**Kick-off: field robot for maize rows**

Our field team needs a four-wheel-steered robot with a camera mast and a spot sprayer. It drives itself between maize rows, finds weeds by camera and sprays them without stopping, so that we can compare spot treatment with blanket spraying. We build one robot, in one year.

**In the row**
- Rows are 750 mm apart. Driving straight and not spraying, it may be 500 mm wide.
- At least 50 mm clear of the soil at ride height.
- 1.5 m/s, 15° slopes on loose soil, and half an hour on one charge.
- One wheel may meet an 80 mm step. All four must stay on the ground, and the camera should sway as little as possible.
- Turning radius at the headland at most 500 mm, measured at the robot's middle.

**Seeing and spraying**
- Camera lens at least 1 m above the soil, turning to look all round, set before a run to look 25° to 50° down.
- Half a litre of spray. The spray must reach weeds up to 330 mm either side of the robot's middle.
- Use our laser scanner (102 x 102 x 152 mm, 1.1 kg, 12 V). It needs 140° of clear view ahead and protection from a bump.

**Handling**
- At most 25 kg. For the car it packs into 900 x 500 x 600 mm, with loose pieces beside it.
- Power comes from our 11.1 V, 5 Ah packs, 145 x 49 x 27 mm, with XT60 plugs.
- One emergency stop cuts all motion and spraying while the computers stay on.
- Drizzle, dust and wet soil are normal.
- Two students with hex keys must be able to change a failed drive or steering unit in the field within half an hour.

**Money**
EUR 7,000 for material, bought parts and outside work. Scanner and packs are in stock. Processes and suppliers are open.

## Design

**1. What the field asks of the wheels**

I plan on 20 kg plus 0.5 kg of spray, so 20.5 x 9.81 = 201 N, or 50 N a wheel. A hard landing counts as three times that, 150 N.

On a 15° slope, with an assumed rolling resistance of 0.15, the robot needs 201 x (0.26 + 0.145) = 81 N of thrust.

**2. One motor and one steering servo per axle**

Four hub motors would need four gear motors at about 0.5 kg each and four controllers. One motor in the middle would need shafts through the battery space to axles that tilt. I choose two identical axle modules, the front one turned round. One set of drawings and jigs serves both ends, which suits the budget and field repair.

- **Drive:** The gear motor gives 2 N m. The 20:56 gears at 95% give 2 x 2.8 x 0.95 = 5.3 N m an axle. On 105 mm wheels that is 101 N for both axles, against 81 N needed.
- **Speed:** 480 / 2.8 = 171 rpm, or 1.9 m/s.
- **Gears:** Module 1, 10 mm wide. At the 3 N m peak the tooth force is 3 / 0.010 = 300 N and the root stress 300 / (10 x 1 x 0.32) = 94 MPa. Tempered 42CrMo4 yields at 600 MPa.
- **Motor above the axle:** Below it, the 36 mm motor would hang 105 - 38 - 18 = 49 mm above the soil before it had a floor under it. Above it, the module's floor lies at 70 mm.
- **Bought driveline:** Model-car differentials and universal shafts cost far less than cut bevel gears.

**3. Steering inside the rim**

Each kingpin stands 17 mm inboard of the tyre's middle, inside the hollow rim. The tyre scrubs at about √(62²/8 + 17²) = 28 mm from it, so turning a standing wheel takes roughly 50 N x 0.8 x 28 mm = 1.1 N m, or 2.2 N m an axle. The servo gives 1.4 x 38/26 = 2.0 N m at the kingpins continuously and 5.8 N m at its peak. That is enough for short moves at rest and easy when rolling.

The servo runs to ±42°, which turns the inner wheel about 35° and the outer about 22°. With both axles steered against each other the radius is about 0.4 m. Wings on the crank meet the back plate at 43.5°, so a dead servo cannot let the linkage run on.

**4. A step under one wheel must not throw the camera**

With one fixed and one pivoting axle, an 80 mm step under the fixed axle tilts the body by asin(80/338) = 13.7°. At 1.15 m the camera then moves about 270 mm. I let both axles roll and join them through rockers, push rods and a central balance plate, so the body takes the mean: 6.8° and about 140 mm.

The plate turns ±7.5°. That moves each push rod 84 x sin 7.5° = 11 mm and each damper's top 16.4 mm, which allows 9.3° of axle roll. Opposite roll lifts one wheel by 2 x 338 x sin 9.3° = 109 mm.

Springs of 5 N/mm carry 34 N at ride height. After 14 mm of bump they carry 104 N, three times as much.

**5. Frame and battery**

Two 8 mm rails of 6061 carry everything. A welded frame would pull the bearing seats out of line; laser-cut plates take reamed seats in a jig.

Slope work at 1.5 m/s needs 122 W at the wheels. At an assumed 50% efficiency, with 45 W of electronics, half an hour takes 144 Wh. Two packs hold 111 Wh and three hold 166 Wh. The 55 A peak also exceeds two 25 A fuses. Three packs lie crosswise between the axles, which leaves the front for the scanner and the rear for the sprayer.

**6. Two moving jets**

Fixed jets every 50 mm over 660 mm would need 14 valves, about 1.1 kg of them. Two jets 344 mm apart, on one servo and a parallel link, cover the same width. They pivot 200 mm above the soil, so at 45° each reaches 172 + 200 = 372 mm from the middle.

The camera, looking 45° down, sees a weed about 1.6 m ahead of the jets. At 1.5 m/s that leaves one second, and a full 90° swing takes 0.24 s.

**7. A mast that comes apart**

A fixed mast cannot pack under 600 mm. A 34 x 1.5 mm tube therefore plugs into a 38 mm tube that ends at 502 mm. A cross pin sets height and heading, and a collar removes the play.

A sideways pull of 201 x 0.169 / 1.15 = 30 N at the camera already tips the robot. I size for 50 N: 50 x 650 mm on a 1,190 mm³ section is 27 MPa, or about 81 MPa with a threefold rise at the cable holes. 6061-T6 yields at about 240 MPa.

**8. Making one robot**

- **Sheet and plate:** laser-cut, then folded, or drilled and reamed in jigs. 5052 for folded parts and most flat sheet, 6061 for plates, 7075 for carriers, knuckles, hubs and thin levers.
- **Round parts:** turned from bar; the mast's two tubes are sawn from drawn tube. Link rods and roll spindles are tempered 420 stainless.
- **Carriers and knuckles:** milled, since their bores cross at right angles.
- **Shell:** 2.4 mm ABS drawn over one raised tool. An injection mould would exceed the budget.
- **Shell posts and ranger blocks:** sintered PA12, with no tool.
- **Rims:** turned from cast nylon.

**9. Leads, hoses and stop**

Each module has one M12 power plug and one M8 bus plug, which cannot be swapped. The mast has one 12-pole plug on a coiled cord. Slit grommets go on after the leads, so the bare holes pass the plugs. Hose of 6 mm runs from bottle to pump, then through a tee to both valves.

The stop button carries only relay coils. Each module has a 30 A relay, and the sprayer and the camera's pan servo hang on the rear one.

**10. Order of assembly**

1. Line up the bulkhead and motor plate, and ream their dowel holes through the module floor.
2. Build each module; its motor unit goes in last, from above, before the hood.
3. Join the battery box, balance plate and rails; add rockers and push rods.
4. Raise the modules until their swing bars lie between the rails, pin them and hang the dampers.
5. Fit sprayer, scanner guard, cross plates, electronics and wheels.
6. Set the lower mast, lower the shell over it, then plug in and clamp the upper mast.

For service, a module drops out after two plugs, two pivot screws and two damper screws. With the module out, its motor lifts out after the hood and two floor screws.

**11. Check against the brief**

- **Width:** met, 432 mm over the ranger guards. A jet swung fully out stands about 275 mm from the middle, 100 mm short of the row.
- **Clearance:** met at ride height, 62 mm at the nozzle tips. With the rear springs fully compressed it falls to about 40 mm.
- **Speed:** met, 1.9 m/s. **Slope:** met on paper; to be tested on soil. **Running time:** not shown for steady climbing, as packs drained to the usual 80% give 133 Wh against 144 Wh. A run's real share of climbing has to be worked out, then tested on soil.
- **80 mm step:** the axles' travel is enough, 109 mm; whether a 105 mm wheel climbs it is to be tested. When a rear wheel rolls down off it, the nozzle tip behind, 62 mm up, can land on the step; the tips must rise by over 18 mm, or by about 40 mm to clear it with the rear springs fully compressed.
- **Turning radius:** about 0.4 m; to be tested.
- **Camera:** met, lens at about 1.13 m, pan ±180°, tilt 20° to 60°.
- **Spray:** met, 0.5 l and 372 mm reach. Both jets always point the same way, so two weeds may need two shots. At 1.5 m/s the robot runs 0.36 m during a full swing, so of two weeds abreast it can miss one. This stays open: each jet needs its own servo, and two weeds on the same side need more jets, or the field team must say whether a second pass will do.
- **Scanner:** view met, about 163° between the front hoops. The guard's two rods are to be bump-tested.
- **Mass:** 20 kg estimated; to be weighed.
- **Packed size:** met, 784 x 432 x 502 mm.
- **Packs:** met, three in parallel.
- **Emergency stop:** missed on slopes. The circuit cuts power to all drives, servos and valves and leaves the computers on, but with no brake the robot may still roll. At 15° on firm ground up to 201 x 0.26 = 52 N pulls it downhill, so before release each axle's drive must get a brake that closes when the power is cut. It must hold at least 52 / 2 x 0.105 = 2.7 N m at the axle, or 2.7 / 2.8 = 1.0 N m at the pinion. Its type, its feed and its place in the module have to be worked out, as only 4 mm are free behind the motor; then it is to be tested on a slope. The model doesn't have this brake or the room for it yet.
- **Drizzle and soil:** to be tested.
- **Half-hour repair:** to be tested. Bulkhead, motor plate and floor are reamed together, so they are replaced as a set.
- **Cost:** not costed. Quotes must be added up against the EUR 7,000 before release. Twin modules, the bought driveline, laser-cut plate and a single forming tool serve it.

Open weak spots: at full lock, roll and bump together, the tyres pass their neighbours by an estimated 2 mm, to be checked by hand. Wet soil can fill that gap, so the steering range must shrink before release. The differentials are open, so a lifted wheel takes the drive from its axle. The other axle peaks at 76 N, short of the 81 N for the slope, so limited-slip differentials have to be worked out.

design.py (build123d, millimetres) builds the pieces and their assembly, and ends with product, the parts list, where each made piece names the folder of its shop programs. Its other words: bodies: what moves as one, the first standing still; joins: how the copies of a body hold; joints: a tree, each at 0 in the pose drawn; stops: copies that meet at the end of a range; loops: pins that close a linkage; couples: gears, screws, belts and cables; rolls: how it runs on the floor; springs: their two ends; cables: drawn only; order: each copy with the way it comes from, and how far; show: about six seconds of the product at work; along: threaded on before the wire is fixed; yearly: how many are made in a year; spec: the ratings, loads, sizes and flows of such a product; drives: what moves each axis; tools: tool points with their payload; tolerances: datums, sizes and fits that matter, by piece. Part 1 of 5:

FILE: design.py
"""Four-wheel-steered maize-row robot with a camera mast and a spot sprayer. x right, y forward, z up."""
import math
from collections import defaultdict, namedtuple
from functools import cache

from build123d import *


# ---------------------------------------------------------------- stock
PLATE, THIN_PLATE, SHEET, THIN_SHEET, SKIN = 8, 4, 3, 2, 1.5
LEAD_IN, MOUTH = 0.5, 0.3  # chamfers of turned edges and of reamed holes
EDGE_BREAK = 0.3  # on the cut edges of the long plates, which a hand meets; too small to draw
PRESS = 0.015  # a ball bearing's seat in aluminium is N7
SLIP = 0.03  # comes off a shaft that slides into its seat
PITCH = {2.5: 0.45, 3: 0.5, 4: 0.7, 5: 0.8, 6: 1, 10: 1.5, 12: 1, 16: 1.5}
CLEAR = {2.5: 2.9, 3: 3.4, 4: 4.5, 5: 5.5}
CLINCH_HOLE, STANDOFF_HOLE, STANDOFF_LONG = 5.4, 4.2, 8
BOARD_THICK, BOARD_INSET = 1.6, 4
BEARING_WIDE, BEARING_FLANGE = 5, 1.1  # of the flanged bearings F6801 and F688
BIG_BORE, BIG_SEAT = 12, 21  # flanged bearing F6801
PINION_SEAT = 16  # flanged bearing F688
HUB_BORE, HUB_SEAT, HUB_BEARING_WIDE, HUB_RACE = 8, 22, 7, 12  # ball bearing 608, and the shoulders that bear on its inner ring
DOWEL_D, DOWEL_LONG, DOWEL_PLAY = 3, 10, 0.02  # ISO 2338
PIVOT_D, PIVOT_SEAT, KINGPIN_D, KINGPIN_SEAT, KINGPIN_THREAD, BUSH_FLANGE = 8, 10, 6, 8, 5, 1
BALL_WIDE, ROD_END_REACH, ROD_THREAD, ROD_NUT_ROOM = 10, 24, 9, 5  # rod end M4
# Grommets: hole, bore. Those of the leads are slit and go on afterwards, so the bare hole passes the lead's plug.
SMALL_GROMMET, LEAD_GROMMET, PACK_GROMMET, HOSE_GROMMET = (10, 5), (20, 8), (26, 15), (22, 19)

# ---------------------------------------------------------------- wheels
AXLE_Y, WHEEL_R, TYRE_WIDE, WHEEL_X = 190, 105, 62, 169
LUGS, LUG_HIGH = 22, 5
RIM_D, RIM_BORE, RIM_WIDE, RIM_WEB = 184, 174, 60, 9
SPOKES, SPOKE_WIDE, RIM_BOSS_D = 8, 8, 60
HUB_PILOT, HUB_CIRCLE, HUB_HEX, HUB_FLANGE, HUB_RECESS, WHEEL_DISC_D = 18, 32, 6, (42, 5), 4, 46
KINGPIN_X = 152

# ---------------------------------------------------------------- axle module: origin on the axle, +y toward the robot's middle
MODULE_HALF, MODULE_FLOOR, MODULE_TOP, MODULE_FACE, MODULE_BACK = 75, -32, 82, -36, 90
MODULE_IN = MODULE_HALF - PLATE
MODULE_PROFILE = [(-29, MODULE_FLOOR), (MODULE_FACE, -15), (MODULE_FACE, 11), (-26, 36), (-26, MODULE_TOP), (MODULE_BACK, MODULE_TOP)]
FLOOR_SCREW_Y, HOOD_SCREW_Y, HOOD_FACE_SCREW_Z = (-15, 65), (0, 66), -2
BACK_Y, BACK_SCREW_Z = 80, (-20, 72)
BULKHEAD_X, MOTOR_PLATE_X, FOOT_SCREW_Y, FOOT_DOWEL_Y, FOOT_HALF, FORK_HALF = 10, 37, 20, 25, 28, 16
FLOOR_KEY_HOLE, BOOT_HOLE = 8, 28
GEAR_MODULE, PINION_TEETH, SPUR_TEETH, BACKLASH = 1, 20, 56, 0.12
GEAR_X, GEAR_WIDE, SPUR_PILOT, SPUR_CIRCLE = 50, 10, 16, 23
MOTOR_Z = GEAR_MODULE * (PINION_TEETH + SPUR_TEETH) / 2
MOTOR_D, MOTOR_LONG, MOTOR_PILOT, MOTOR_CIRCLE, MOTOR_SHAFT = 36, 100, 22, 28, 8  # 36 mm planetary gearbox face
KEY_WIDE, KEYWAY_TO = 2, 5  # DIN 6885 key 2 x 2 on the 8 mm shaft
BRIDGE_X, BRIDGE_POST, POST_SPIGOT = GEAR_X + GEAR_WIDE + 1.5, (18, 52), 6  # the bridge carries the outer end of the gearbox shaft
OUTPUT_X = {1: 84, -1: 1}  # mouths of the differential's two cups
SHAFT_D, SHAFT_HEX, SHAFT_GRIP = 6, 5, 9
TUBE_D, TUBE_FLANGE, TUBE_CIRCLE, TUBE_SPIGOT, SEAL_D, SEAL_DEEP = 22, 44, 34, 20, 16, 16
CARRIER_BACK, CARRIER_THROAT, CARRIER_HALF, CARRIER_GAP, CARRIER_HIGH = -26, -14, 13, 17, 21.5
KNUCKLE_HIGH, KNUCKLE_GAP, KNUCKLE_IN, KNUCKLE_OUT, KNUCKLE_HALF, ARM_HALF = CARRIER_GAP - BUSH_FLANGE - 0.1, 10, 13, 36, 14, 3
ARM_PIN = (-8, 38)
TRACK_Z = -ARM_HALF - BALL_WIDE / 2
STEER_Y, CRANK_PIN_X, CRANK_CIRCLE, STEER_RANGE = 64, 9, 18, 42
STEER_STOP, STEER_STOP_X, CRANK_WING = 43.5, 20, 8  # the crank's angle when a wing meets the back plate, where it meets it, and the wing's width
SHELF_Z, SHELF_FRONT, SHELF_SCREW_Y = 25, 30, (36, 64)
SENSOR_Z, SENSOR_SCREW = -16, (5, -26)
LUG_Y, LUG_SCREW_Z, DAMPER_X, DAMPER_FOOT_Z = 0, (27, 51), 102, 39  # beside the kingpin, where the steered tyre sweeps least
DAMPER_Y = LUG_Y - BALL_WIDE / 2
ROLL_PILOT, ROLL_CIRCLE, ROLL_FLANGE, ROLL_D, ROLL_SEAT, SPINDLE_D, SWING_Y, SWING_BAR = 28, 42, 6, 18, 20, 12, 140, (20, 25)
ROLL_RANGE, ROLL_STOP_X, ROLL_STOP_SCREW_Z = 10, 45, (-24, 0)
SOCKET_X, SOCKET_Z = (21.5, 43), 46  # the plugs clear the rails at full roll
AXLE_BOARD, AXLE_BOARD_AT = (124, 68), (0, 12)
Servo = namedtuple("Servo", "long wide ears ear_thick hole_x hole_y up down axis collar")
STEER_SERVO = Servo(66, 30, 83, 4, 75, 17.8, 15, 41, 16.5, 18)  # large hobby servo
AIM_SERVO = Servo(40.4, 20, 54.5, 2.5, 49.5, 10, 10, 26.7, 10.1, 13)  # standard hobby servo

# ---------------------------------------------------------------- frame and suspension
RAIL_IN, RAIL_TOP, RAIL_LOW, RAIL_END, RAIL_BELLY, RAIL_FOOT = 60.5, 256, 228, 286, 82, 90
RAIL_OUT = RAIL_IN + PLATE
BOX_HALF_X, BOX_HALF_Y, BOX_FLOOR, BOX_TOP = 126, 64, 126, 190
BOX_SCREW_Z, DOOR_SCREW_X, DOOR_SCREW_Z, DECK_SCREW, DECK_HOLE = 152, 110, 158, (112, 52), (104, -28)
BOX_PLAY = 0.3  # each side of the folded tray in the rails' windows
PACK, PACK_PITCH, PACK_Z = (145, 27, 49), 34, BOX_FLOOR + 7
FOAM_THICK, FOAM_GRIP, PACK_RIB_X = 20, 0.3, 45
PACK_PLUG, PACK_PLUG_IN, PACK_PLUG_Z = (22, 15.6, 8.2), 7, 22  # XT60
POWER_LEAD = 6  # a module's twin 2.5 mm2 lead
ROCKER_Y, ROCKER_Z, ROCKER_DROP, ROCKER_SHAFT_D = 150, 243, 30, 12
DAMPER_SPACER = 8  # sets the rocker in from the damper, out of the steered tyre's way
ROCKER_IN = DAMPER_X - BALL_WIDE / 2 - DAMPER_SPACER - PLATE
ROCKER_REACH = AXLE_Y - DAMPER_Y - ROCKER_Y
KNEE_X, PUSH_X, PUSH_Z, PUSH_PIN_Y = ROCKER_IN - BALL_WIDE / 2, 84, ROCKER_Z - ROCKER_DROP, 14
BALANCE_Z, BALANCE_HALF, BALANCE_RANGE = PUSH_Z - BALL_WIDE / 2 - PLATE, 20, 7.5
BALANCE_D, BALANCE_SEAT, BALANCE_CIRCLE = 12, 14, 30
DAMPER_LONG, BUMP, DROOP = ROCKER_Z - WHEEL_R - DAMPER_FOOT_Z, 14, 6
SPRING_RATE, SPRING_LOAD = 5, 34  # N/mm, and N at ride height with a full bottle
CROSS_IN, CROSS_SCREW_Y, ARM_SCREW_Y, ARM_SCREW_Z = 228, (240, 272), (252, 278), 236
HOOP_X, HOOP_THICK, HOOP_OUT, HOOP_IN, HOOP_SCREW_Y = 160, 6, 327, 309, (250, 268)
RANGER_Z, RANGER_HALF, RANGER_HIGH, RANGER_OUT, RANGER_BLOCK = 171, 18, 29, 50, 20
RANGER_SCREW, SONAR_Y, SONAR_SCREW, INFRARED_Y, INFRARED_SCREW_Z = (9, 15), -7.5, (7, 19.5), 10.5, 18.75
SCANNER_Y, SCANNER_TOP, SCANNER_SCREW_X, SCANNER_SCREW_Z, HANGER_SCREW_Y = 249, 244, 35, (175, 225), 272
GUARD_THICK, GUARD_ROD_Y, GUARD_ROD_Z = 6, 366, (92, 165)  # one rod under the scanner's window and one over it

# ---------------------------------------------------------------- electronics
DECK_Z = RAIL_TOP + SHEET
PLATE_SCREW_Y, COMPUTER, COMPUTER_Y, VESA = (102, 212), (115, 115, 35), 169, 75
POWER_BOARD, POWER_BOARD_AT, BOARD_REST = (164, 92), (0, -39), (10, 27)  # two rests take the push of plugs and fuses
IO_BOARD, IO_BOARD_AT = (60, 84), (85, 52)
TILT_SENSOR_AT, TILT_SENSOR_SCREW_Y = (-102, -45), 24
LEAD_HOLE_X, LEAD_HOLE_Y, PACK_HOLE = (-20, 47), 99, (104, -38)
# the middle of each connector on its board
AXLE_PLUGS = {"power": (-27, 24.5), "motor": (-45, 25), "encoder": (2, 26), "angle": (18, 26), "bus": (34, 26), "servo": (50, 20)}
POWER_PLUGS = {"pack 1": (74, -20), "pack 2": (74, 0), "pack 3": (74, 20), "rear power": (4, -36), "front power": (4, 36), "rear bus": (-16, -40), "front bus": (-16, 40),
               "rear computer": (-52, -40), "front computer": (-52, 40), "left IO": (-77, 12), "right IO": (-77, -12), "scanner": (-33, 40), "stop": (-33, -40), "main switch": (-4, 21)}
IO_PLUGS = {"bus": (0, -36), "tilt": (0, 36), "panel": (-25, 0), **{name: (19, 8 * k - 28) for k, name in enumerate(
    ("rear sonar", "rear infrared", "valve", "pump", "servo", "mast", "front infrared", "front sonar"))}}
PANEL_ROWS = 11

# ---------------------------------------------------------------- shell and panel
SHELL_RIM, SHELL_HALF, SHELL_WALL, SHELL_FOOT = 266, 180, 2.4, 250
PANEL_SLOPE, ROOF_Z = 0.1, 373  # the roof is flat round the panel: its slope, and its height above the origin
SHELL_ROWS = [  # y in the middle, y at the side, roof z, shoulder x and z, flare root x and z, lip x and z
    (-293, -260, 250, 120, 250, 148, 250, 184, 250),
    (-285, -246, 292, 120, 288, 146, 280, 187, 268),
    (-273, -230, 336, 120, 324, 145, 302, 190, 286),
    (-259, -213, 346, 126, 332, 148, 316, 190, 294),
    (-225, -188, 350.5, 134, 336, 152, 322, 190, 296),
    (-190, -160, 354, 138, 338, 155, 314, 190, 286),
    (-150, -134, 358, 140, 339, 159, 297, 187, 268),
    (-125, -120, 360.5, 141, 339, 158, 290, 171, 287),
    (-100, -100, 363, 141, 339, 158, 290, 171, 287),
    (-30, -30, 370, 142, 340, 159, 290, 171, 287),
    (10, 10, 374, 142, 341, 159, 290, 171, 287),
    (40, 40, 377, 142, 341, 159, 290, 171, 287),
    (95, 95, 375, 142, 342, 158, 290, 171, 287),
    (115, 108, 373, 142, 342, 158, 290, 171, 287),
    (140, 120, 371, 142, 343, 159, 299, 187, 268),
    (185, 152, 367, 141, 343, 155, 318, 190, 288),
    (225, 188, 360, 138, 340, 152, 322, 190, 296),
    (259, 213, 346, 126, 332, 148, 316, 190, 294),
    (273, 230, 336, 120, 324, 145, 302, 190, 286),
    (285, 246, 292, 120, 288, 146, 280, 187, 268),
    (293, 260, 250, 120, 250, 148, 250, 184, 250),
]
SHELL_SCREW_NEAR, PAD_THICK, PAD_SQUEEZE = (143, -258, 286), 1.5, 0.2
PANEL_Y, PANEL, PANEL_CORNER, WINDOW = -84, (142, 204), 12, (128, 190)
TAPE_WIDE, TAPE_THICK = 6, 0.6  # foam tape between the panel and the roof
STOP_Y, KNOB_Y = 74, -75  # on the panel, from its middle
BUTTONS, MAIN_SWITCH = [(-30, -42), (30, -42), (-40, 11), (40, 11), (0, -8)], (0, 16)
LAMPS = [(x, -58 + 25 * k) for x in (-56, 56) for k in range(6)]

# ---------------------------------------------------------------- mast and camera
MAST_Y, LOWER_D, UPPER_D, UPPER_WALL = 45, 38, 34, 1.5
TUBE_PLAY = 0.4  # on the diameter, wherever drawn tube slides or is plugged
LOWER_WALL = (LOWER_D - UPPER_D - TUBE_PLAY) / 2
MAST_SEAT, MAST_SOCKET_HIGH, MAST_CIRCLE, MAST_SET_Z = 26, 76, 61, (38, 64)
BRIDGE_THICK, BRIDGE_HALF, BRIDGE_SCREW_Y = 12, 30, 18
LOWER_TOP, UPPER_FOOT, UPPER_TOP, SLIT_LONG, SLIT_WIDE = 502, 420, 1062, 30, 3.1
MAST_PIN_Z, MAST_PIN_LONG = LOWER_TOP - SLIT_LONG + DOWEL_D / 2, 35  # the pin seats in the slit's end: it sets the camera's height and heading
FOOT_FLANGE, FOOT_DEEP, HARNESS_PLUG_LONG = 2, 7, 44
COLLAR_Z, COLLAR_HIGH, COLLAR_D, COLLAR_SCREW_Y, COLLAR_EAR, COLLAR_SLIT = 489, 12, 48, -27, 12, 4
COMPASS_Z, COMPASS_THICK, COMPASS_SCREW_X, COMPASS_Y = 752, 12, 23.5, 42
COMPASS_FOOT, COMPASS_FOOT_SCREW = (19, 2), (23, 13)  # its reach and thickness, and its screws, from the middle of the compass
MAST_HOLES = ((604, 8), (1024, 12))  # height and diameter of the cable holes
TIE_Z, CAP_HIGH, CAP_SCREW_Z = 1042, 10, -6
PAN_SERVO, PAN_AXIS, PAN_SCREW, HORN_HIGH, HORN_CIRCLE = (27, 44, 35), 6, (9.5, 18), 4, 16
PAN_Z = UPPER_TOP + CAP_HIGH + PAN_SERVO[2] + HORN_HIGH
CAMERA_HALF, TILT_AT, TILT_DOWN, TILT_RANGE, LOCK_R = 18, (2, 42), 45, (20, 60), 10

# ---------------------------------------------------------------- sprayer
BAR_Y, BAR_SCREW_Z, NOZZLE_X, AIM_Z, AIM_CRANK, AIM_RANGE = -355, (199, 214), 172, 200, 20, 45
WASHER_THICK, LINK_PIN = 0.8, 4
HOSE_HOLE, WIRE_HOLE = (92, 203), (133, 202)
VALVE_Z, VALVE_SCREW_Z, VALVE_PORT = 143, 6, 13.5
BOTTLE_AT, BOTTLE_R, BOTTLE_BASE_X, BAND_X = (-326, 263), 33, 90, 62
BOTTLE_ROD_D, BOTTLE_ROD_Y = 12, 16
BOTTLE_ROD_Z = BOTTLE_AT[1] - math.sqrt((BOTTLE_R + BOTTLE_ROD_D / 2) ** 2 - BOTTLE_ROD_Y ** 2)
PUMP_AT, PUMP_SCREW_Y, ARM_WINDOW = (-296, 204), 9, (-327, 204)

X, Y, Z = Vector(1, 0, 0), Vector(0, 1, 0), Vector(0, 0, 1)
BOTH = (1, -1)
UP = (Align.CENTER, Align.CENTER, Align.MIN)


# ================================================================ features
Bore = namedtuple("Bore", "kind d at along depth thread")


def drilled(d, at, along, depth):
    return Bore("drill", d, Vector(at), Vector(along), depth, None)


def reamed(d, at, along, depth):
    return Bore("ream", d, Vector(at), Vector(along), depth, None)


def tapped(d, at, along, depth):
    return Bore("tap", d, Vector(at), Vector(along), depth, None)


def tapped_blind(d, at, along, thread):
    return Bore("tap", d, Vector(at), Vector(along), thread + math.ceil(3 * PITCH[d]), thread)


def reamed_blind(d, at, along, depth):
    return Bore("blind", d, Vector(at), Vector(along), depth, None)


def dowel_hole(at, along):
    """A sliding fit on a dowel that is pressed into the module floor."""
    return reamed_blind(DOWEL_D + DOWEL_PLAY, at, along, DOWEL_LONG - 1)


def core_of(d):
    return round(d - PITCH[d], 2)


def bore_out(holes):
    for hole in holes:
        with Locations(Plane(hole.at, z_dir=hole.along).location):
            Cylinder(hole.d / 2, hole.thread or hole.depth, align=UP, mode=Mode.SUBTRACT)
            if hole.kind in ("ream", "blind"):
                Cone(hole.d / 2 + MOUTH, hole.d / 2, MOUTH, align=UP, mode=Mode.SUBTRACT)
            if hole.kind == "blind":
                with Locations((0, 0, hole.depth)):
                    Cone(hole.d / 2, 0, hole.d / 2 / math.tan(math.radians(59)), align=UP, mode=Mode.SUBTRACT)
            if hole.kind == "ream":
                with Locations((0, 0, hole.depth - MOUTH)):
                    Cone(hole.d / 2, hole.d / 2 + MOUTH, MOUTH, align=UP, mode=Mode.SUBTRACT)
            if hole.thread:
                r = core_of(hole.d) / 2
                Cylinder(r, hole.depth, align=UP, mode=Mode.SUBTRACT)
                with Locations((0, 0, hole.depth)):
                    Cone(r, 0, r / math.tan(math.radians(59)), align=UP, mode=Mode.SUBTRACT)


def on_circle(d, count=4, start=45):
    return [(d / 2 * math.cos(a), d / 2 * math.sin(a)) for a in (math.radians(start + 360 * k / count) for k in range(count))]


def corners(x, y, about=(0, 0)):
    return [(about[0] + i * x, about[1] + j * y) for i in BOTH for j in BOTH]


def board_holes(size, about=(0, 0)):
    return corners(size[0] / 2 - BOARD_INSET, size[1] / 2 - BOARD_INSET, about)


def mirrored(half):
    return [*half, *((-x, *rest) for x, *rest in half[::-1])]


def outline(points, mode=Mode.ADD):
    """A closed outline in the open sketch; a third number is that corner's radius."""
    face = Face(Wire.make_polygon([p[:2] for p in points]))
    for x, y, *radius in points:
        if radius and radius[0]:
            face = face.fillet_2d(radius[0], [face.vertices().sort_by_distance((x, y, 0))[0]])
    add(face, mode=mode)


def bent_section(points, thick):
    """The section of a bent sheet that lies to the left of the points; the inside radius is one thickness."""
    points = [Vector(p) for p in points]
    ways = [(b - a).normalized() for a, b in zip(points, points[1:])]
    near, far = [], []
    for p, a, b in zip(points, [ways[0], *ways], [*ways, ways[-1]]):
        q, turn = p + Z.cross(a + b) * (thick / (1 + a.dot(b))), a.cross(b).Z
        radii = (0, 0) if abs(turn) < 1e-9 else (2 * thick, thick) if turn > 0 else (thick, 2 * thick)
        near.append((p.X, p.Y, radii[0]))
        far.append((q.X, q.Y, radii[1]))
    outline(near + far[::-1])


def round_holes(d, places):
    with Locations(*places):
        Circle(d / 2, mode=Mode.SUBTRACT)


def slot(at, long, wide, angle=0):
    with Locations(at):
        SlotOverall(long, wide, rotation=angle, mode=Mode.SUBTRACT)


def barrel(d, z0, z1, mode=Mode.ADD):
    with Locations((0, 0, (z0 + z1) / 2)):
        Cylinder(d / 2, abs(z1 - z0), mode=mode)


def hexagon(flats, z0, z1, mode=Mode.ADD):
    with BuildSketch(Plane.XY.offset(z0)) as section:
        RegularPolygon(flats / 2, 6, major_radius=False)
    extrude(section.sketch, amount=z1 - z0, mode=mode)


def block(x, y, z, mode=Mode.ADD):
    with Locations((sum(x) / 2, sum(y) / 2, sum(z) / 2)):
        Box(abs(x[1] - x[0]), abs(y[1] - y[0]), abs(z[1] - z[0]), mode=mode)


def stepped(start, steps, inside=False, lead=LEAD_IN):
    """The (radius, z) line of turned steps (diameter, end z), with a lead-in on each edge that stands out."""
    way, line = -1 if inside else 1, []
    for k, (d, end) in enumerate(steps):
        for z, other, sense in ((start, k - 1, 1), (end, k + 1, -1)):
            proud = not 0 <= other < len(steps) or way * (d - steps[other][0]) > 2 * lead
            line += [(d / 2 - way * lead, z), (d / 2, z + sense * lead)][::sense] if proud and d else [(d / 2, z)]
        start = end
    return line


def turn(outside, inside=None):
    with BuildSketch(Plane.XZ) as section:
        outline([*outside, *(inside or [(0, outside[0][1]), (0, outside[-1][1])])[::-1]])
    revolve(section.sketch, axis=Axis.Z)


def gear_section(teeth):
    """Involute spur teeth, 20 degrees, with a tooth on +x."""
    pitch = GEAR_MODULE * teeth / 2
    base, root, tip = pitch * math.cos(math.radians(20)), pitch - 1.25 * GEAR_MODULE, pitch + GEAR_MODULE
    involute = lambda r: math.tan(a := math.acos(min(base / r, 1))) - a
    half = lambda r: (math.pi * GEAR_MODULE / 2 - BACKLASH) / (2 * pitch) + involute(pitch) - involute(r)
    polar = lambda r, a: Vector(r * math.cos(a), r * math.sin(a))
    edges = []
    for k in range(teeth):
        mid, step = 2 * math.pi * k / teeth, 2 * math.pi / teeth
        rise, fall = ([polar(r, mid + s * half(r)) for r in (root, pitch, tip)] for s in (-1, 1))
        edges += [Edge.make_three_point_arc(*rise), Edge.make_three_point_arc(rise[2], polar(tip, mid), fall[2]), Edge.make_three_point_arc(*fall[::-1]),
                  Edge.make_three_point_arc(fall[0], polar(root, mid + step / 2), polar(root, mid + step - half(root)))]
    add(Face(Wire(edges)))


def servo_holes(servo):
    return corners(servo.hole_x / 2, servo.hole_y / 2, (servo.axis - servo.long / 2, 0))


# ================================================================ axle module
def floor_screws():
    """The bulkhead's two, the motor plate's two, then the side plates' four."""
    return [*((x + PLATE / 2, s * FOOT_SCREW_Y) for x in (BULKHEAD_X, MOTOR_PLATE_X) for s in BOTH), *((s * (MODULE_IN + PLATE / 2), y) for s in BOTH for y in FLOOR_SCREW_Y)]


def floor_dowels():
    return [*((x + PLATE / 2, s * FOOT_DOWEL_Y) for x in (BULKHEAD_X, MOTOR_PLATE_X) for s in BOTH), *((s * (MODULE_IN + PLATE / 2), 0) for s in BOTH)]


def module_floor_holes():
    """The bulkhead's two, the motor plate's two, then the side plates' two."""
    return [reamed(DOWEL_D - PRESS, (x, y, MODULE_FLOOR - SHEET), Z, SHEET) for x, y in floor_dowels()]


@cache
def make_module_floor():
    with BuildPart() as floor:
        with BuildSketch(Plane.XY.offset(MODULE_FLOOR - SHEET)):
            outline(mirrored([(MODULE_HALF + SKIN, MODULE_FACE, 2), (MODULE_HALF + SKIN, MODULE_BACK, 2)]))
            round_holes(CLEAR[4], floor_screws())
            round_holes(FLOOR_KEY_HOLE, [(s * CRANK_PIN_X, ARM_PIN[1]) for s in BOTH])  # the key's way to the track rod screws, plugged afterwards
        extrude(amount=SHEET)
        bore_out(module_floor_holes())
    return floor.part


def on_chin(share):
    """A point (y, z) that far up the module's lower slope, and the way out of the slope."""
    foot, knee = (Vector(0, *p) for p in MODULE_PROFILE[:2])
    return foot + (knee - foot) * share, X.cross(knee - foot).normalized()


CHIN_SCREW, HOOD_FOOT = 0.52, 0.12


def side_plate_holes():
    through = [*((y, SHELF_Z + PLATE / 2) for y in SHELF_SCREW_Y), *((BACK_Y + PLATE / 2, z) for z in BACK_SCREW_Z)]
    chin, out = on_chin(CHIN_SCREW)
    return [reamed(BIG_SEAT - PRESS, (0, 0, 0), X, PLATE), dowel_hole((PLATE / 2, 0, MODULE_FLOOR), Z),
            *(tapped(4, (0, y, z), X, PLATE) for y, z in (*on_circle(TUBE_CIRCLE), *((LUG_Y + PLATE / 2, z) for z in LUG_SCREW_Z))),
            *(drilled(CLEAR[4], (0, y, z), X, PLATE) for y, z in through),
            *(tapped_blind(4, (PLATE / 2, y, MODULE_FLOOR), Z, 10) for y in FLOOR_SCREW_Y),
            *(tapped_blind(3, (PLATE / 2, y, MODULE_TOP), -Z, 8) for y in HOOD_SCREW_Y),
            tapped_blind(3, (PLATE / 2, MODULE_FACE, HOOD_FACE_SCREW_Z), Y, 8), tapped_blind(3, chin + X * PLATE / 2, -out, 8)]


@cache
def make_side_plate():
    with BuildPart() as plate:
        with BuildSketch(Plane.YZ):
            outline([*((*p, r) for p, r in zip(MODULE_PROFILE, (0, 3, 3, 2, 3, 0))), (MODULE_BACK, MODULE_FLOOR)])
            round_holes(BOOT_HOLE, [(ARM_PIN[1], TRACK_Z)])
        extrude(amount=PLATE)
        bore_out(side_plate_holes())
    return plate.part


def foot_holes():
    return [tapped_blind(4, (PLATE / 2, s * FOOT_SCREW_Y, MODULE_FLOOR), Z, 10) for s in BOTH]


def foot_dowel_holes():
    return [dowel_hole((PLATE / 2, s * FOOT_DOWEL_Y, MODULE_FLOOR), Z) for s in BOTH]


def upright(half, top):
    """A plate that stands on two dowels in the module floor."""
    outline(mirrored([(FOOT_HALF, MODULE_FLOOR), (FOOT_HALF, MODULE_FLOOR + 14, 3), (half, MODULE_FLOOR + 22, 3), (half, top, 8)]))


def bulkhead_holes():
    return [reamed(BIG_SEAT - PRESS, (0, 0, 0), X, PLATE), *foot_holes()]


@cache
def make_bulkhead():
    with BuildPart() as bulkhead:
        with BuildSketch(Plane.YZ):
            upright(21, MOTOR_Z - MOTOR_D / 2 - 2)
        extrude(amount=PLATE)
        bore_out(bulkhead_holes() + foot_dowel_holes())
    return bulkhead.part


def bridge_posts():
    return [(s * BRIDGE_POST[0], BRIDGE_POST[1]) for s in BOTH]


def motor_plate_holes():
    return [reamed(MOTOR_PILOT, (0, 0, MOTOR_Z), X, PLATE), *(reamed(POST_SPIGOT, (0, y, z), X, PLATE) for y, z in bridge_posts()),
            *(drilled(CLEAR[3], (0, y, MOTOR_Z + z), X, PLATE) for y, z in on_circle(MOTOR_CIRCLE)), *foot_holes()]


@cache
def make_motor_plate():
    """It straddles the differential: with its two screws out, it lifts off with motor, pinion and bridge."""
    with BuildPart() as plate:
        with BuildSketch(Plane.YZ):
            upright(BRIDGE_POST[0] + 7, BRIDGE_POST[1] + 7)
            slot((0, MODULE_FLOOR), 2 * (FORK_HALF - MODULE_FLOOR), 2 * FORK_HALF, 90)
        extrude(amount=PLATE)
        bore_out(motor_plate_holes() + foot_dowel_holes())
    return plate.part


def pinion_bridge_holes():
    return [reamed(PINION_SEAT - PRESS, (0, 0, MOTOR_Z), X, THIN_PLATE), *(reamed(POST_SPIGOT, (0, y, z), X, THIN_PLATE) for y, z in bridge_posts())]


@cache
def make_pinion_bridge():
    with BuildPart() as bridge:
        with BuildSketch(Plane.YZ):
            belt_round([(0, MOTOR_Z, 13), *((y, z, 7) for y, z in bridge_posts())])
        extrude(amount=THIN_PLATE)
        bore_out(pinion_bridge_holes())
    return bridge.part


POST_FOOT, POST_TIGHT = MOTOR_PLATE_X + 1, 0.04
BRIDGE_POST_OUTSIDE = stepped(POST_FOOT, [(POST_SPIGOT - SLIP, MOTOR_PLATE_X + PLATE), (11, BRIDGE_X), (POST_SPIGOT + POST_TIGHT, BRIDGE_X + THIN_PLATE)], lead=0.3)


def bridge_post_holes():
    return [tapped_blind(3, (0, 0, POST_FOOT), Z, 10)]


@cache
def make_bridge_post():
    with BuildPart() as post:
        turn(BRIDGE_POST_OUTSIDE)
        bore_out(bridge_post_holes())
    return post.part


def back_plate_holes():
    return [reamed(ROLL_PILOT, (0, BACK_Y, 0), Y, PLATE),
            *(tapped(5, (x, BACK_Y, z), Y, PLATE) for x, z in on_circle(ROLL_CIRCLE)),
            *(tapped(3, (s * SENSOR_SCREW[0], BACK_Y, SENSOR_SCREW[1]), Y, PLATE) for s in BOTH),
            *(tapped(d, (x, BACK_Y, SOCKET_Z), Y, PLATE) for x, d in zip(SOCKET_X, (16, 12))),  # the power socket's M16 x 1.5 and the bus socket's M12 x 1
            *(drilled(CLEAR[4], (s * ROLL_STOP_X, BACK_Y, z), Y, PLATE) for s in BOTH for z in ROLL_STOP_SCREW_Z),
            *(tapped_blind(4, (s * MODULE_IN, BACK_Y + PLATE / 2, z), -X * s, 9) for s in BOTH for z in BACK_SCREW_Z)]


@cache
def make_back_plate():
    with BuildPart() as plate:
        with BuildSketch(Plane.XZ.offset(-BACK_Y)):
            outline(mirrored([(MODULE_IN, MODULE_FLOOR), (MODULE_IN, MODULE_TOP)]))
        extrude(amount=-PLATE)
        bore_out(back_plate_holes())
    return plate.part


def servo_shelf_holes():
    return [*(tapped(4, (x, STEER_Y + y, SHELF_Z), Z, PLATE) for x, y in servo_holes(STEER_SERVO)),
            *(tapped_blind(4, (s * MODULE_IN, y, SHELF_Z + PLATE / 2), -X * s, 9) for s in BOTH for y in SHELF_SCREW_Y)]


@cache
def make_servo_shelf():
    right, left, front, back = STEER_SERVO.axis + 0.25, STEER_SERVO.axis - STEER_SERVO.long - 0.25, STEER_Y - STEER_SERVO.wide / 2 - 0.25, BACK_Y - 0.5
    with BuildPart() as shelf:
        with BuildSketch(Plane.XY.offset(SHELF_Z)):
            outline([(-MODULE_IN, SHELF_FRONT), (MODULE_IN, SHELF_FRONT), (MODULE_IN, back), (right, back), (right, front, 1), (left, front, 1), (left, back), (-MODULE_IN, back)])
        extrude(amount=PLATE)
        bore_out(servo_shelf_holes())
    return shelf.part


@cache
def make_hood():
    (foot, _), (chin, out) = on_chin(HOOD_FOOT), on_chin(CHIN_SCREW)
    with BuildPart() as hood:
        with BuildSketch(Plane.YZ):
            bent_section([(foot.Y, foot.Z), *MODULE_PROFILE[1:]], SKIN)
        extrude(amount=MODULE_HALF, both=True)
        with BuildSketch(Plane.XY.offset(MODULE_TOP)):
            with Locations(*[(s * (MODULE_IN + PLATE / 2), y) for s in BOTH for y in HOOD_SCREW_Y]):
                Circle(CLEAR[3] / 2)
            with Locations(*board_holes(AXLE_BOARD, AXLE_BOARD_AT)):
                Circle(STANDOFF_HOLE / 2)
        extrude(amount=SKIN, mode=Mode.SUBTRACT)
        bore_out([drilled(CLEAR[3], at + X * s * (MODULE_IN + PLATE / 2), way, SKIN) for s in BOTH for at, way in ((Vector(0, MODULE_FACE, HOOD_FACE_SCREW_Z), -Y), (chin, out))])
    return hood.part


PINION_OUTSIDE = [(GEAR_MODULE * (PINION_TEETH + 2) / 2, 0), (GEAR_MODULE * (PINION_TEETH + 2) / 2, GEAR_WIDE), (8, GEAR_WIDE), (8, GEAR_WIDE + 5.5), (7.5, GEAR_WIDE + 6)]
PINION_INSIDE = stepped(0, [(MOTOR_SHAFT, GEAR_WIDE + 6)], True, 0.3)
PINION_SET_Z = GEAR_WIDE + 2.5


def pinion_holes():
    return [tapped(3, (0, -8, PINION_SET_Z), Y, 5)]


@cache
def make_pinion():
    with BuildPart() as pinion:
        turn(PINION_OUTSIDE[2:])
        with BuildSketch():
            gear_section(PINION_TEETH)
        extrude(amount=GEAR_WIDE)
        with BuildSketch(Plane.XZ):
            outline([*PINION_INSIDE, (0, PINION_INSIDE[-1][1]), (0, 0)])
        revolve(axis=Axis.Z, mode=Mode.SUBTRACT)
        block((0, KEYWAY_TO), (-KEY_WIDE / 2, KEY_WIDE / 2), (0, GEAR_WIDE + 6), Mode.SUBTRACT)
        bore_out(pinion_holes())
    return pinion.part


SPUR_OUTSIDE = [(GEAR_MODULE * (SPUR_TEETH + 2) / 2, 0), (GEAR_MODULE * (SPUR_TEETH + 2) / 2, GEAR_WIDE)]
SPUR_INSIDE = stepped(0, [(SPUR_PILOT, GEAR_WIDE)], True)


def spur_gear_holes():
    return [*(drilled(CLEAR[3], (x, y, GEAR_WIDE), -Z, GEAR_WIDE) for x, y in on_circle(SPUR_CIRCLE)), *(drilled(8, (x, y, GEAR_WIDE), -Z, GEAR_WIDE) for x, y in on_circle(40, 8, 22.5))]


@cache
def make_spur_gear():
    with BuildPart() as gear:
        with BuildSketch():
            gear_section(SPUR_TEETH)
        extrude(amount=GEAR_WIDE)
        with BuildSketch(Plane.XZ):
            outline([*SPUR_INSIDE, (0, GEAR_WIDE), (0, 0)])
        revolve(axis=Axis.Z, mode=Mode.SUBTRACT)
        bore_out(spur_gear_holes())
    return gear.part


TUBE_SHOULDER, TUBE_END = (KINGPIN_X + x - MODULE_HALF for x in (CARRIER_BACK, CARRIER_THROAT))
AXLE_TUBE_OUTSIDE = stepped(-3, [(BIG_SEAT - PRESS - SLIP, 0), (TUBE_FLANGE, THIN_PLATE), (TUBE_D, TUBE_SHOULDER), (TUBE_SPIGOT - SLIP, TUBE_END)], lead=0.3)
AXLE_TUBE_INSIDE = stepped(-3, [(SEAL_D, SEAL_DEEP), (9, TUBE_END)], True, 0.3)


def axle_tube_holes():
    return [*(drilled(CLEAR[4], (x, y, 0), Z, THIN_PLATE) for x, y in on_circle(TUBE_CIRCLE)),
            *(tapped(4, (0, s * TUBE_SPIGOT / 2, (TUBE_SHOULDER + TUBE_END) / 2), -Y * s, 7) for s in BOTH)]


@cache
def make_axle_tube():
    with BuildPart() as tube:
        turn(AXLE_TUBE_OUTSIDE, AXLE_TUBE_INSIDE)
        bore_out(axle_tube_holes())
    return tube.part


CARRIER_SCREW_X = (CARRIER_BACK + CARRIER_THROAT) / 2


@cache
def carrier_plan():
    with BuildSketch() as plan:
        outline([(0, -CARRIER_HALF), (0, CARRIER_HALF), (CARRIER_BACK, CARRIER_HALF, 1.5), (CARRIER_BACK, -CARRIER_HALF, 1.5)])
        Circle(CARRIER_HALF)
    return plan.sketch


def carrier_holes():
    return [reamed(KINGPIN_SEAT, (0, 0, CARRIER_HIGH), -Z, 2 * CARRIER_HIGH), drilled(CLEAR[4], (CARRIER_SCREW_X, 0, CARRIER_HIGH), -Z, 2 * CARRIER_HIGH),
            reamed(TUBE_SPIGOT, (CARRIER_THROAT, 0, 0), -X, CARRIER_THROAT - CARRIER_BACK)]


@cache
def make_carrier():
    with BuildPart() as carrier:
        extrude(carrier_plan(), amount=CARRIER_HIGH, both=True)
        block((CARRIER_THROAT, 20), (-20, 20), (-CARRIER_GAP, CARRIER_GAP), Mode.SUBTRACT)
        bore_out(carrier_holes())
    return carrier.part


@cache
def knuckle_plan():
    x, y = ARM_PIN
    with BuildSketch() as plan:
        outline([(0, -8), (KNUCKLE_IN, -8, 4.2), (KNUCKLE_IN, -KNUCKLE_HALF), (KNUCKLE_OUT, -KNUCKLE_HALF, 2), (KNUCKLE_OUT, 22, 10),
                 (x - 4, y + 9, 6), (x - 9.5, y - 3, 6), (KNUCKLE_IN, 21, 4.2), (KNUCKLE_IN, 8, 4.2), (0, 8)])
        Circle(8)
    return plan.sketch


SEAT_OVERRUN, RACE_SCREW_X = 1, (KNUCKLE_IN + KNUCKLE_OUT) / 2  # the reamer runs out between the fork's ears


def knuckle_holes():
    return [*(tapped(KINGPIN_THREAD, (0, 0, s * KNUCKLE_HIGH), -Z * s, KNUCKLE_HIGH - KNUCKLE_GAP) for s in BOTH), tapped(4, (*ARM_PIN, ARM_HALF), -Z, 2 * ARM_HALF),
            tapped(4, (RACE_SCREW_X, 0, KNUCKLE_HIGH), -Z, 6), reamed_blind(HUB_SEAT - PRESS, (KNUCKLE_OUT, 0, 0), -X, KNUCKLE_OUT - KNUCKLE_IN + SEAT_OVERRUN)]


@cache
def make_knuckle():
    with BuildPart() as knuckle:
        extrude(knuckle_plan(), amount=KNUCKLE_HIGH, both=True)
        for s in BOTH:
            block((-30, 40), (KNUCKLE_HALF, 60), (s * ARM_HALF, s * 20), Mode.SUBTRACT)
        block((-30, KNUCKLE_IN), (-20, 16), (-KNUCKLE_GAP, KNUCKLE_GAP), Mode.SUBTRACT)
        bore_out(knuckle_holes())
    return knuckle.part


# The two spacers are faced to one length, so the hub nut puts no load on the balls.
HUB_SPACER_LONG, RACE_GROOVE = KNUCKLE_OUT - KNUCKLE_IN - 2 * HUB_BEARING_WIDE, (20.4, 4.2)
HUB_SPACER_OUTSIDE, HUB_SPACER_INSIDE = stepped(0, [(HUB_RACE, HUB_SPACER_LONG)], lead=0.2), stepped(0, [(8.2, HUB_SPACER_LONG)], True, 0.2)
RACE_SPACER_OUTSIDE, RACE_SPACER_INSIDE = stepped(0, [(HUB_SEAT - PRESS - SLIP, HUB_SPACER_LONG)], lead=0.2), stepped(0, [(16, HUB_SPACER_LONG)], True, 0.2)


@cache
def make_hub_spacer():
    with BuildPart() as spacer:
        turn(HUB_SPACER_OUTSIDE, HUB_SPACER_INSIDE)
    return spacer.part


@cache
def make_race_spacer():
    """It lies between the outer rings; a set screw in its groove locates them both ways."""
    with BuildPart() as spacer:
        turn(RACE_SPACER_OUTSIDE, RACE_SPACER_INSIDE)
        with BuildSketch(Plane.XZ):
            with Locations((RACE_GROOVE[0] / 2, HUB_SPACER_LONG / 2)):
                Rectangle(2, RACE_GROOVE[1], align=(Align.MIN, Align.CENTER))
        revolve(axis=Axis.Z, mode=Mode.SUBTRACT)
    return spacer.part


HUB_START, HUB_FACE = KNUCKLE_OUT, WHEEL_X + RIM_WIDE / 2 - RIM_WEB + HUB_RECESS - KINGPIN_X
HUB_END = HUB_FACE + RIM_WEB - HUB_RECESS + THIN_SHEET
HUB_OUTSIDE = stepped(HUB_START, [(HUB_RACE, HUB_FACE - HUB_FLANGE[1]), (HUB_FLANGE[0], HUB_FACE), (HUB_PILOT - SLIP, HUB_END)], lead=0.3)


def hub_holes():
    return [tapped(4, (x, y, HUB_FACE), -Z, HUB_FLANGE[1]) for x, y in on_circle(HUB_CIRCLE)]


@cache
def make_hub():
    with BuildPart() as hub:
        turn(HUB_OUTSIDE)
        hexagon(HUB_HEX, HUB_START, HUB_END, Mode.SUBTRACT)
        bore_out(hub_holes())
    return hub.part


RIM_OUTSIDE = stepped(-RIM_WIDE / 2, [(RIM_D, RIM_WIDE / 2)])
RIM_INSIDE = stepped(-RIM_WIDE / 2, [(RIM_BORE, RIM_WIDE / 2 - RIM_WEB), (HUB_FLANGE[0] + 0.4, RIM_WIDE / 2 - RIM_WEB + HUB_RECESS), (HUB_PILOT, RIM_WIDE / 2)], True, MOUTH)


@cache
def rim_window():
    """The opening between the spoke on +x and the next."""
    with BuildSketch() as window:
        Circle(RIM_BORE / 2 - 1)
        Circle(RIM_BOSS_D / 2, mode=Mode.SUBTRACT)
        apex, far = Vector(SPOKE_WIDE / 2 / math.tan(math.pi / SPOKES), SPOKE_WIDE / 2), Vector(RIM_D, 0)
        outline([tuple(p)[:2] for p in (apex, apex + far, apex + far.rotate(Axis.Z, 360 / SPOKES))], Mode.INTERSECT)
        fillet(window.vertices(), 5.5)
    return window.sketch


def rim_holes():
    return [drilled(CLEAR[4], (x, y, RIM_WIDE / 2), -Z, RIM_WEB) for x, y in on_circle(HUB_CIRCLE)]


@cache
def make_rim():
    with BuildPart() as rim:
        turn(RIM_OUTSIDE, RIM_INSIDE)
        with BuildSketch(Plane.XY.offset(RIM_WIDE / 2)):
            for k in range(SPOKES):
                add(rim_window().rotate(Axis.Z, 360 * k / SPOKES))
        extrude(amount=-RIM_WEB, mode=Mode.SUBTRACT)
        bore_out(rim_holes())
    return rim.part


@cache
def make_wheel_disc():
    with BuildPart() as disc:
        with BuildSketch():
            Circle(WHEEL_DISC_D / 2)
            round_holes(HUB_PILOT + 0.4, [(0, 0)])
            round_holes(CLEAR[4], on_circle(HUB_CIRCLE))
        extrude(amount=THIN_SHEET)
    return disc.part


def steering_crank_holes():
    return [*(tapped(4, (s * CRANK_PIN_X, ARM_PIN[1] - STEER_Y, 0), Z, THIN_PLATE) for s in BOTH), *(drilled(CLEAR[3], (x, y, 0), Z, THIN_PLATE) for x, y in on_circle(CRANK_CIRCLE))]


@cache
def make_steering_crank():
    """Its two wings end the steering, so a track rod never reaches the spur gear."""
    wing = Vector(STEER_STOP_X, BACK_Y - STEER_Y - CRANK_WING / 2).rotate(Axis.Z, -STEER_STOP)
    with BuildPart() as crank:
        with BuildSketch() as blank:
            outline(mirrored([(CRANK_PIN_X + 6, ARM_PIN[1] - STEER_Y - 6, 6), (12, 12, 8)]))
            with Locations((0, wing.Y)):
                SlotCenterToCenter(2 * wing.X, CRANK_WING)
            fillet(blank.vertices().sort_by_distance((0, wing.Y, 0))[:4], 2)
            with BuildSketch(mode=Mode.PRIVATE) as socket:  # takes the potentiometer's 6 mm D shaft
                Circle(3.1)
                with Locations((0, 3.6)):
                    Rectangle(8, 4, mode=Mode.SUBTRACT)
            add(socket.sketch, mode=Mode.SUBTRACT)
        extrude(amount=THIN_PLATE)
        bore_out(steering_crank_holes())
    return crank.part


@cache
def make_sensor_bracket():
    with BuildPart() as bracket:
        with BuildSketch(Plane.YZ):
            bent_section([(STEER_Y - 10, SENSOR_Z), (BACK_Y - SKIN, SENSOR_Z), (BACK_Y - SKIN, MODULE_FLOOR + 1)], SKIN)
        extrude(amount=10, both=True)
        bore_out([drilled(7.2, (0, STEER_Y, SENSOR_Z), Z, SKIN), *(drilled(CLEAR[3], (s * SENSOR_SCREW[0], BACK_Y, SENSOR_SCREW[1]), -Y, SKIN) for s in BOTH)])
    return bracket.part


def rod_shoulders(centres):
    """The rod end at +z is drawn tight on its shoulder; the one at -z is set for length and angle, and locked by a nut."""
    end = centres / 2 - ROD_END_REACH
    return ROD_NUT_ROOM - end, end


def rod_line(centres):
    low, high = rod_shoulders(centres)
    return stepped(-high - ROD_THREAD, [(4, low), (6, high), (4, high + ROD_THREAD)], lead=0.45)


TRACK_LONG, PUSH_LONG = KINGPIN_X + ARM_PIN[0] - CRANK_PIN_X, math.hypot(ROCKER_Y - PUSH_PIN_Y, PUSH_X - KNEE_X)
RELIEF_D, RELIEF_WIDE = 3.1, 1.5


def link_rod(centres):
    with BuildPart() as rod:
        turn(rod_line(centres))
        for shoulder, s in zip(rod_shoulders(centres), (-1, 1)):  # thread reliefs
            barrel(5, shoulder, shoulder + s * RELIEF_WIDE, Mode.SUBTRACT)
            barrel(RELIEF_D, shoulder, shoulder + s * RELIEF_WIDE)
    return rod.part


@cache
def make_track_rod():
    return link_rod(TRACK_LONG)


@cache
def make_push_rod():
    return link_rod(PUSH_LONG)


def damper_lug_holes():
    return [tapped(4, (DAMPER_X - MODULE_HALF, -PLATE / 2, DAMPER_FOOT_Z), Y, PLATE), *(drilled(CLEAR[4], (0, 0, z), X, PLATE) for z in LUG_SCREW_Z)]

@cache
def make_damper_lug():
    low, high, tip = LUG_SCREW_Z[0] - 4.5, LUG_SCREW_Z[1] + 4.5, DAMPER_X - MODULE_HALF + 7
    with BuildPart() as lug:
        with BuildSketch(Plane.XZ):
            outline([(0, low), (PLATE, low), (PLATE, DAMPER_FOOT_Z - 6.5, 1.5), (tip, DAMPER_FOOT_Z - 6.5, 6),
                     (tip, DAMPER_FOOT_Z + 6.5, 6), (PLATE, DAMPER_FOOT_Z + 6.5, 1.5), (PLATE, high), (0, high)])
        extrude(amount=PLATE / 2, both=True)
        bore_out(damper_lug_holes())
    return lug.part


# The axle only rocks, so it runs in two plain bushes, on a sleeve that the spindle clamps to the swing bar.
ROLL_NEAR, ROLL_FAR, ROLL_PLAY = -4, SWING_Y - SWING_BAR[0] / 2 - BACK_Y - PLATE, 0.2  # the sleeve's ends, from the back plate
HOUSING_NEAR, HOUSING_FAR = ROLL_NEAR + BUSH_FLANGE, ROLL_FAR - BUSH_FLANGE - ROLL_PLAY
ROLL_HOUSING_OUTSIDE = stepped(HOUSING_NEAR, [(ROLL_PILOT - SLIP, 0), (54, ROLL_FLANGE), (28, HOUSING_FAR)], lead=0.3)
ROLL_HOUSING_INSIDE = stepped(HOUSING_NEAR, [(ROLL_SEAT, HOUSING_FAR)], True, 0.3)
SPINDLE_NUT = ROLL_FAR + SWING_BAR[0]
SPINDLE_OUTSIDE = stepped(ROLL_NEAR - 3.5, [(24, ROLL_NEAR), (SPINDLE_D - SLIP, SPINDLE_NUT - 4), (10, SPINDLE_NUT + 15)])
SPINDLE_SLOT = (2, 1.5)  # a driver holds the head while the lock nut goes on
ROLL_SLEEVE_OUTSIDE, ROLL_SLEEVE_INSIDE = stepped(ROLL_NEAR, [(ROLL_D - 0.05, ROLL_FAR)], lead=0.3), stepped(ROLL_NEAR, [(SPINDLE_D, ROLL_FAR)], True, 0.3)


def roll_housing_holes():
    return [drilled(CLEAR[5], (x, y, 0), Z, ROLL_FLANGE) for x, y in on_circle(ROLL_CIRCLE)]


@cache
def make_roll_housing():
    with BuildPart() as housing:
        turn(ROLL_HOUSING_OUTSIDE, ROLL_HOUSING_INSIDE)
        bore_out(roll_housing_holes())
    return housing.part


@cache
def make_roll_spindle():
    with BuildPart() as spindle:
        turn(SPINDLE_OUTSIDE)
        block((-13, 13), (-SPINDLE_SLOT[0] / 2, SPINDLE_SLOT[0] / 2), (SPINDLE_OUTSIDE[0][1], SPINDLE_OUTSIDE[0][1] + SPINDLE_SLOT[1]), Mode.SUBTRACT)
    return spindle.part


@cache
def make_roll_sleeve():
    with BuildPart() as sleeve:
        turn(ROLL_SLEEVE_OUTSIDE, ROLL_SLEEVE_INSIDE)
    return sleeve.part


def roll_stop_holes():
    return [tapped_blind(4, (0, BACK_Y + PLATE, z), Y, 10) for z in ROLL_STOP_SCREW_Z]


@cache
def make_roll_stop():
    """Its finger meets the swing bar's underside before a tyre can reach a damper or the frame."""
    roll, face, top = math.radians(ROLL_RANGE), BACK_Y + PLATE, ROLL_STOP_SCREW_Z[1] + 6
    finger = -(SWING_BAR[1] / 2 + (ROLL_STOP_X + PLATE / 2) * math.sin(roll)) / math.cos(roll)
    with BuildPart() as stop:
        with BuildSketch(Plane.YZ):
            outline([(face, MODULE_FLOOR), (SWING_Y + 4, MODULE_FLOOR, 4), (SWING_Y + 4, finger, 1), (SWING_Y - 18, finger, 8), (face + 17, top, 4), (face, top)])
        extrude(amount=PLATE / 2, both=True)
        bore_out(roll_stop_holes())
    return stop.part


SWING_HALF = RAIL_IN - BUSH_FLANGE - 0.3


def swing_bar_holes():
    return [reamed(SPINDLE_D, (0, -SWING_BAR[0] / 2, 0), Y, SWING_BAR[0]), *(tapped_blind(6, (s * SWING_HALF, 0, 0), -X * s, 13) for s in BOTH)]


@cache
def make_swing_bar():
    with BuildPart() as bar:
        Box(2 * SWING_HALF, *SWING_BAR)
        bore_out(swing_bar_holes())
    return bar.part


def bare_board(size):
    with BuildPart() as board:
        with BuildSketch():
            RectangleRounded(*size, 2)
            round_holes(3.2, board_holes(size))
        extrude(amount=BOARD_THICK)
    return board.part


@cache
def make_axle_board():
    return bare_board(AXLE_BOARD)


@cache
def make_power_board():
    return bare_board(POWER_BOARD)


@cache
def make_io_board():
    return bare_board(IO_BOARD)


# ================================================================ frame and suspension
def rail_holes():
    across = [*((s * y, ARM_SCREW_Z) for s in BOTH for y in ARM_SCREW_Y)]
    return [*(reamed(PIVOT_SEAT, (0, s * (AXLE_Y - SWING_Y), WHEEL_R), X, PLATE) for s in BOTH),
            *(reamed(ROCKER_SHAFT_D, (0, s * ROCKER_Y, ROCKER_Z), X, PLATE) for s in BOTH),
            *(tapped(4, (0, y, z), X, PLATE) for y, z in across),
            *(drilled(CLEAR[4], (0, MAST_Y + s * BRIDGE_SCREW_Y, RAIL_TOP - BRIDGE_THICK / 2), X, PLATE) for s in BOTH),
            *(drilled(CLEAR[4], (PLATE / 2, s * RAIL_BELLY, BOX_SCREW_Z), -Y * s, RAIL_BELLY - BOX_HALF_Y) for s in BOTH),
            *(tapped(4, (PLATE / 2, s * ROCKER_Y, RAIL_TOP), -Z, RAIL_TOP - ROCKER_Z - 4) for s in BOTH),
            *(tapped_blind(4, (PLATE / 2, s * y, RAIL_TOP), -Z, 10) for s in BOTH for y in (*PLATE_SCREW_Y, *CROSS_SCREW_Y))]


@cache
def make_rail():
    swing = math.radians(BALANCE_RANGE)
    stop, lintel = BALANCE_HALF / math.cos(swing) + RAIL_OUT * math.tan(swing), BOX_TOP + SHEET + 1
    with BuildPart() as rail:
        with BuildSketch(Plane.YZ):
            outline(mirrored([(RAIL_BELLY, RAIL_FOOT, 16), (RAIL_BELLY, 212, 8), (170, RAIL_LOW, 40), (RAIL_END, RAIL_LOW, 4), (RAIL_END, RAIL_TOP)]))
            outline(mirrored([(BOX_HALF_Y + BOX_PLAY, BOX_FLOOR, 2), (BOX_HALF_Y + BOX_PLAY, lintel), (stop, lintel, 2), (stop, PUSH_Z + 8, 4)]), Mode.SUBTRACT)
            slot((0, WHEEL_R + 2), 60, 16)
            for s in BOTH:
                slot((s * 66, 228), 50, 16)
        extrude(amount=PLATE)
        bore_out(rail_holes())
    return rail.part


TRAY_HALF = BOX_HALF_X - 2 * THIN_SHEET


def tray_nuts():
    return [(s * x, t, z) for s in BOTH for t in BOTH for x, z in ((RAIL_IN + PLATE / 2, BOX_SCREW_Z), (DOOR_SCREW_X, DOOR_SCREW_Z))]


@cache
def make_battery_tray():
    lip = DECK_SCREW[1] - 8
    with BuildPart() as tray:
        with BuildSketch(Plane.YZ):
            bent_section([(-lip, BOX_TOP), (-BOX_HALF_Y, BOX_TOP), (-BOX_HALF_Y, BOX_FLOOR), (BOX_HALF_Y, BOX_FLOOR), (BOX_HALF_Y, BOX_TOP), (lip, BOX_TOP)], THIN_SHEET)
        extrude(amount=TRAY_HALF, both=True)
        bore_out([*(drilled(CLINCH_HOLE, (x, t * BOX_HALF_Y, z), -Y * t, THIN_SHEET) for x, t, z in tray_nuts()),
                  *(drilled(CLINCH_HOLE, (x, y, BOX_TOP), -Z, THIN_SHEET) for x, y in corners(*DECK_SCREW))])
    return tray.part


@cache
def make_pack_rib():
    """Closed-cell foam: the packs slide through its windows, which keep them off the walls and screws."""
    inside = (2 * (BOX_HALF_Y - THIN_SHEET), BOX_TOP - BOX_FLOOR - 2 * THIN_SHEET)
    with BuildPart() as rib:
        with BuildSketch(Plane.YZ):
            with Locations((0, (BOX_FLOOR + BOX_TOP) / 2)):
                RectangleRounded(*inside, THIN_SHEET)
            with Locations((0, PACK_Z + PACK[2] / 2)):
                with GridLocations(PACK_PITCH, 0, 3, 1):
                    Rectangle(PACK[1] - 2 * FOAM_GRIP, PACK[2] - 2 * FOAM_GRIP, mode=Mode.SUBTRACT)
        extrude(amount=FOAM_THICK)
    return rib.part


@cache
def make_door_pad():
    """Closed-cell foam on each door: it presses on the packs' ends, under their plugs."""
    half, tip = PACK_PITCH + PACK[1] / 2, PACK[0] / 2 - FOAM_GRIP
    with BuildPart() as pad:
        with BuildSketch(Plane.XY.offset(BOX_FLOOR + THIN_SHEET)):
            outline([(tip, -half, 3), (BOX_HALF_X - THIN_SHEET, -half), (BOX_HALF_X - THIN_SHEET, half), (tip, half, 3)])
        extrude(amount=FOAM_THICK)
    return pad.part


def deck_holes():
    return [reamed(BALANCE_D, (0, 0, BOX_TOP), Z, SHEET)]


@cache
def make_deck():
    with BuildPart() as deck:
        with BuildSketch(Plane.XY.offset(BOX_TOP)):
            RectangleRounded(2 * BOX_HALF_X, 2 * BOX_HALF_Y - 0.6, 3)
            round_holes(CLEAR[4], [*corners(*DECK_SCREW), *on_circle(BALANCE_CIRCLE)])
            round_holes(PACK_GROMMET[0], [DECK_HOLE])
        extrude(amount=SHEET)
        bore_out(deck_holes())
    return deck.part


@cache
def make_battery_door():
    face, leg = BOX_HALF_X - THIN_SHEET, DOOR_SCREW_X - 10
    with BuildPart() as door:
        with BuildSketch(Plane.XY.offset(BOX_FLOOR)):
            bent_section([(leg, BOX_HALF_Y), (face, BOX_HALF_Y), (face, -BOX_HALF_Y), (leg, -BOX_HALF_Y)], THIN_SHEET)
        extrude(amount=BOX_TOP - BOX_FLOOR - 0.5)
        bore_out([drilled(CLEAR[4], (DOOR_SCREW_X, t * BOX_HALF_Y, DOOR_SCREW_Z), Y * t, THIN_SHEET) for t in BOTH])
    return door.part


def balance_plate_holes():
    return [reamed(BALANCE_SEAT, (0, 0, 0), Z, PLATE), *(tapped(4, (x, y, 0), Z, PLATE) for x, y in corners(PUSH_X, PUSH_PIN_Y))]


@cache
def make_balance_plate():
    with BuildPart() as plate:
        with BuildSketch():
            RectangleRounded(2 * PUSH_X + 14, 2 * BALANCE_HALF, 6)
            for s in BOTH:
                slot((s * 45, 0), 56, 20)
        extrude(amount=PLATE)
        bore_out(balance_plate_holes())
    return plate.part


BALANCE_POST_HIGH = BALANCE_Z - BUSH_FLANGE - BOX_TOP - SHEET
BALANCE_POST_FOOT, BALANCE_POST_TOP = 0.5 - SHEET, BALANCE_POST_HIGH + BUSH_FLANGE + PLATE + 0.2
BALANCE_POST_OUTSIDE = stepped(BALANCE_POST_FOOT, [(BALANCE_D - SLIP, 0), (BALANCE_CIRCLE + 10, BALANCE_POST_HIGH), (BALANCE_D - 0.05, BALANCE_POST_TOP)], lead=0.3)


def balance_post_holes():
    return [tapped(6, (0, 0, BALANCE_POST_TOP), -Z, BALANCE_POST_TOP - BALANCE_POST_FOOT), *(tapped(4, (x, y, 0), Z, BALANCE_POST_HIGH) for x, y in on_circle(BALANCE_CIRCLE))]


@cache
def make_balance_post():
    """Pilot, flange and the balance plate's journal in one piece."""
    with BuildPart() as post:
        turn(BALANCE_POST_OUTSIDE)
        bore_out(balance_post_holes())
    return post.part


def rocker_holes():
    return [reamed(PIVOT_SEAT, (0, 0, 0), X, PLATE), tapped(4, (0, -ROCKER_REACH, 0), X, PLATE), tapped(4, (0, 0, -ROCKER_DROP), X, PLATE)]
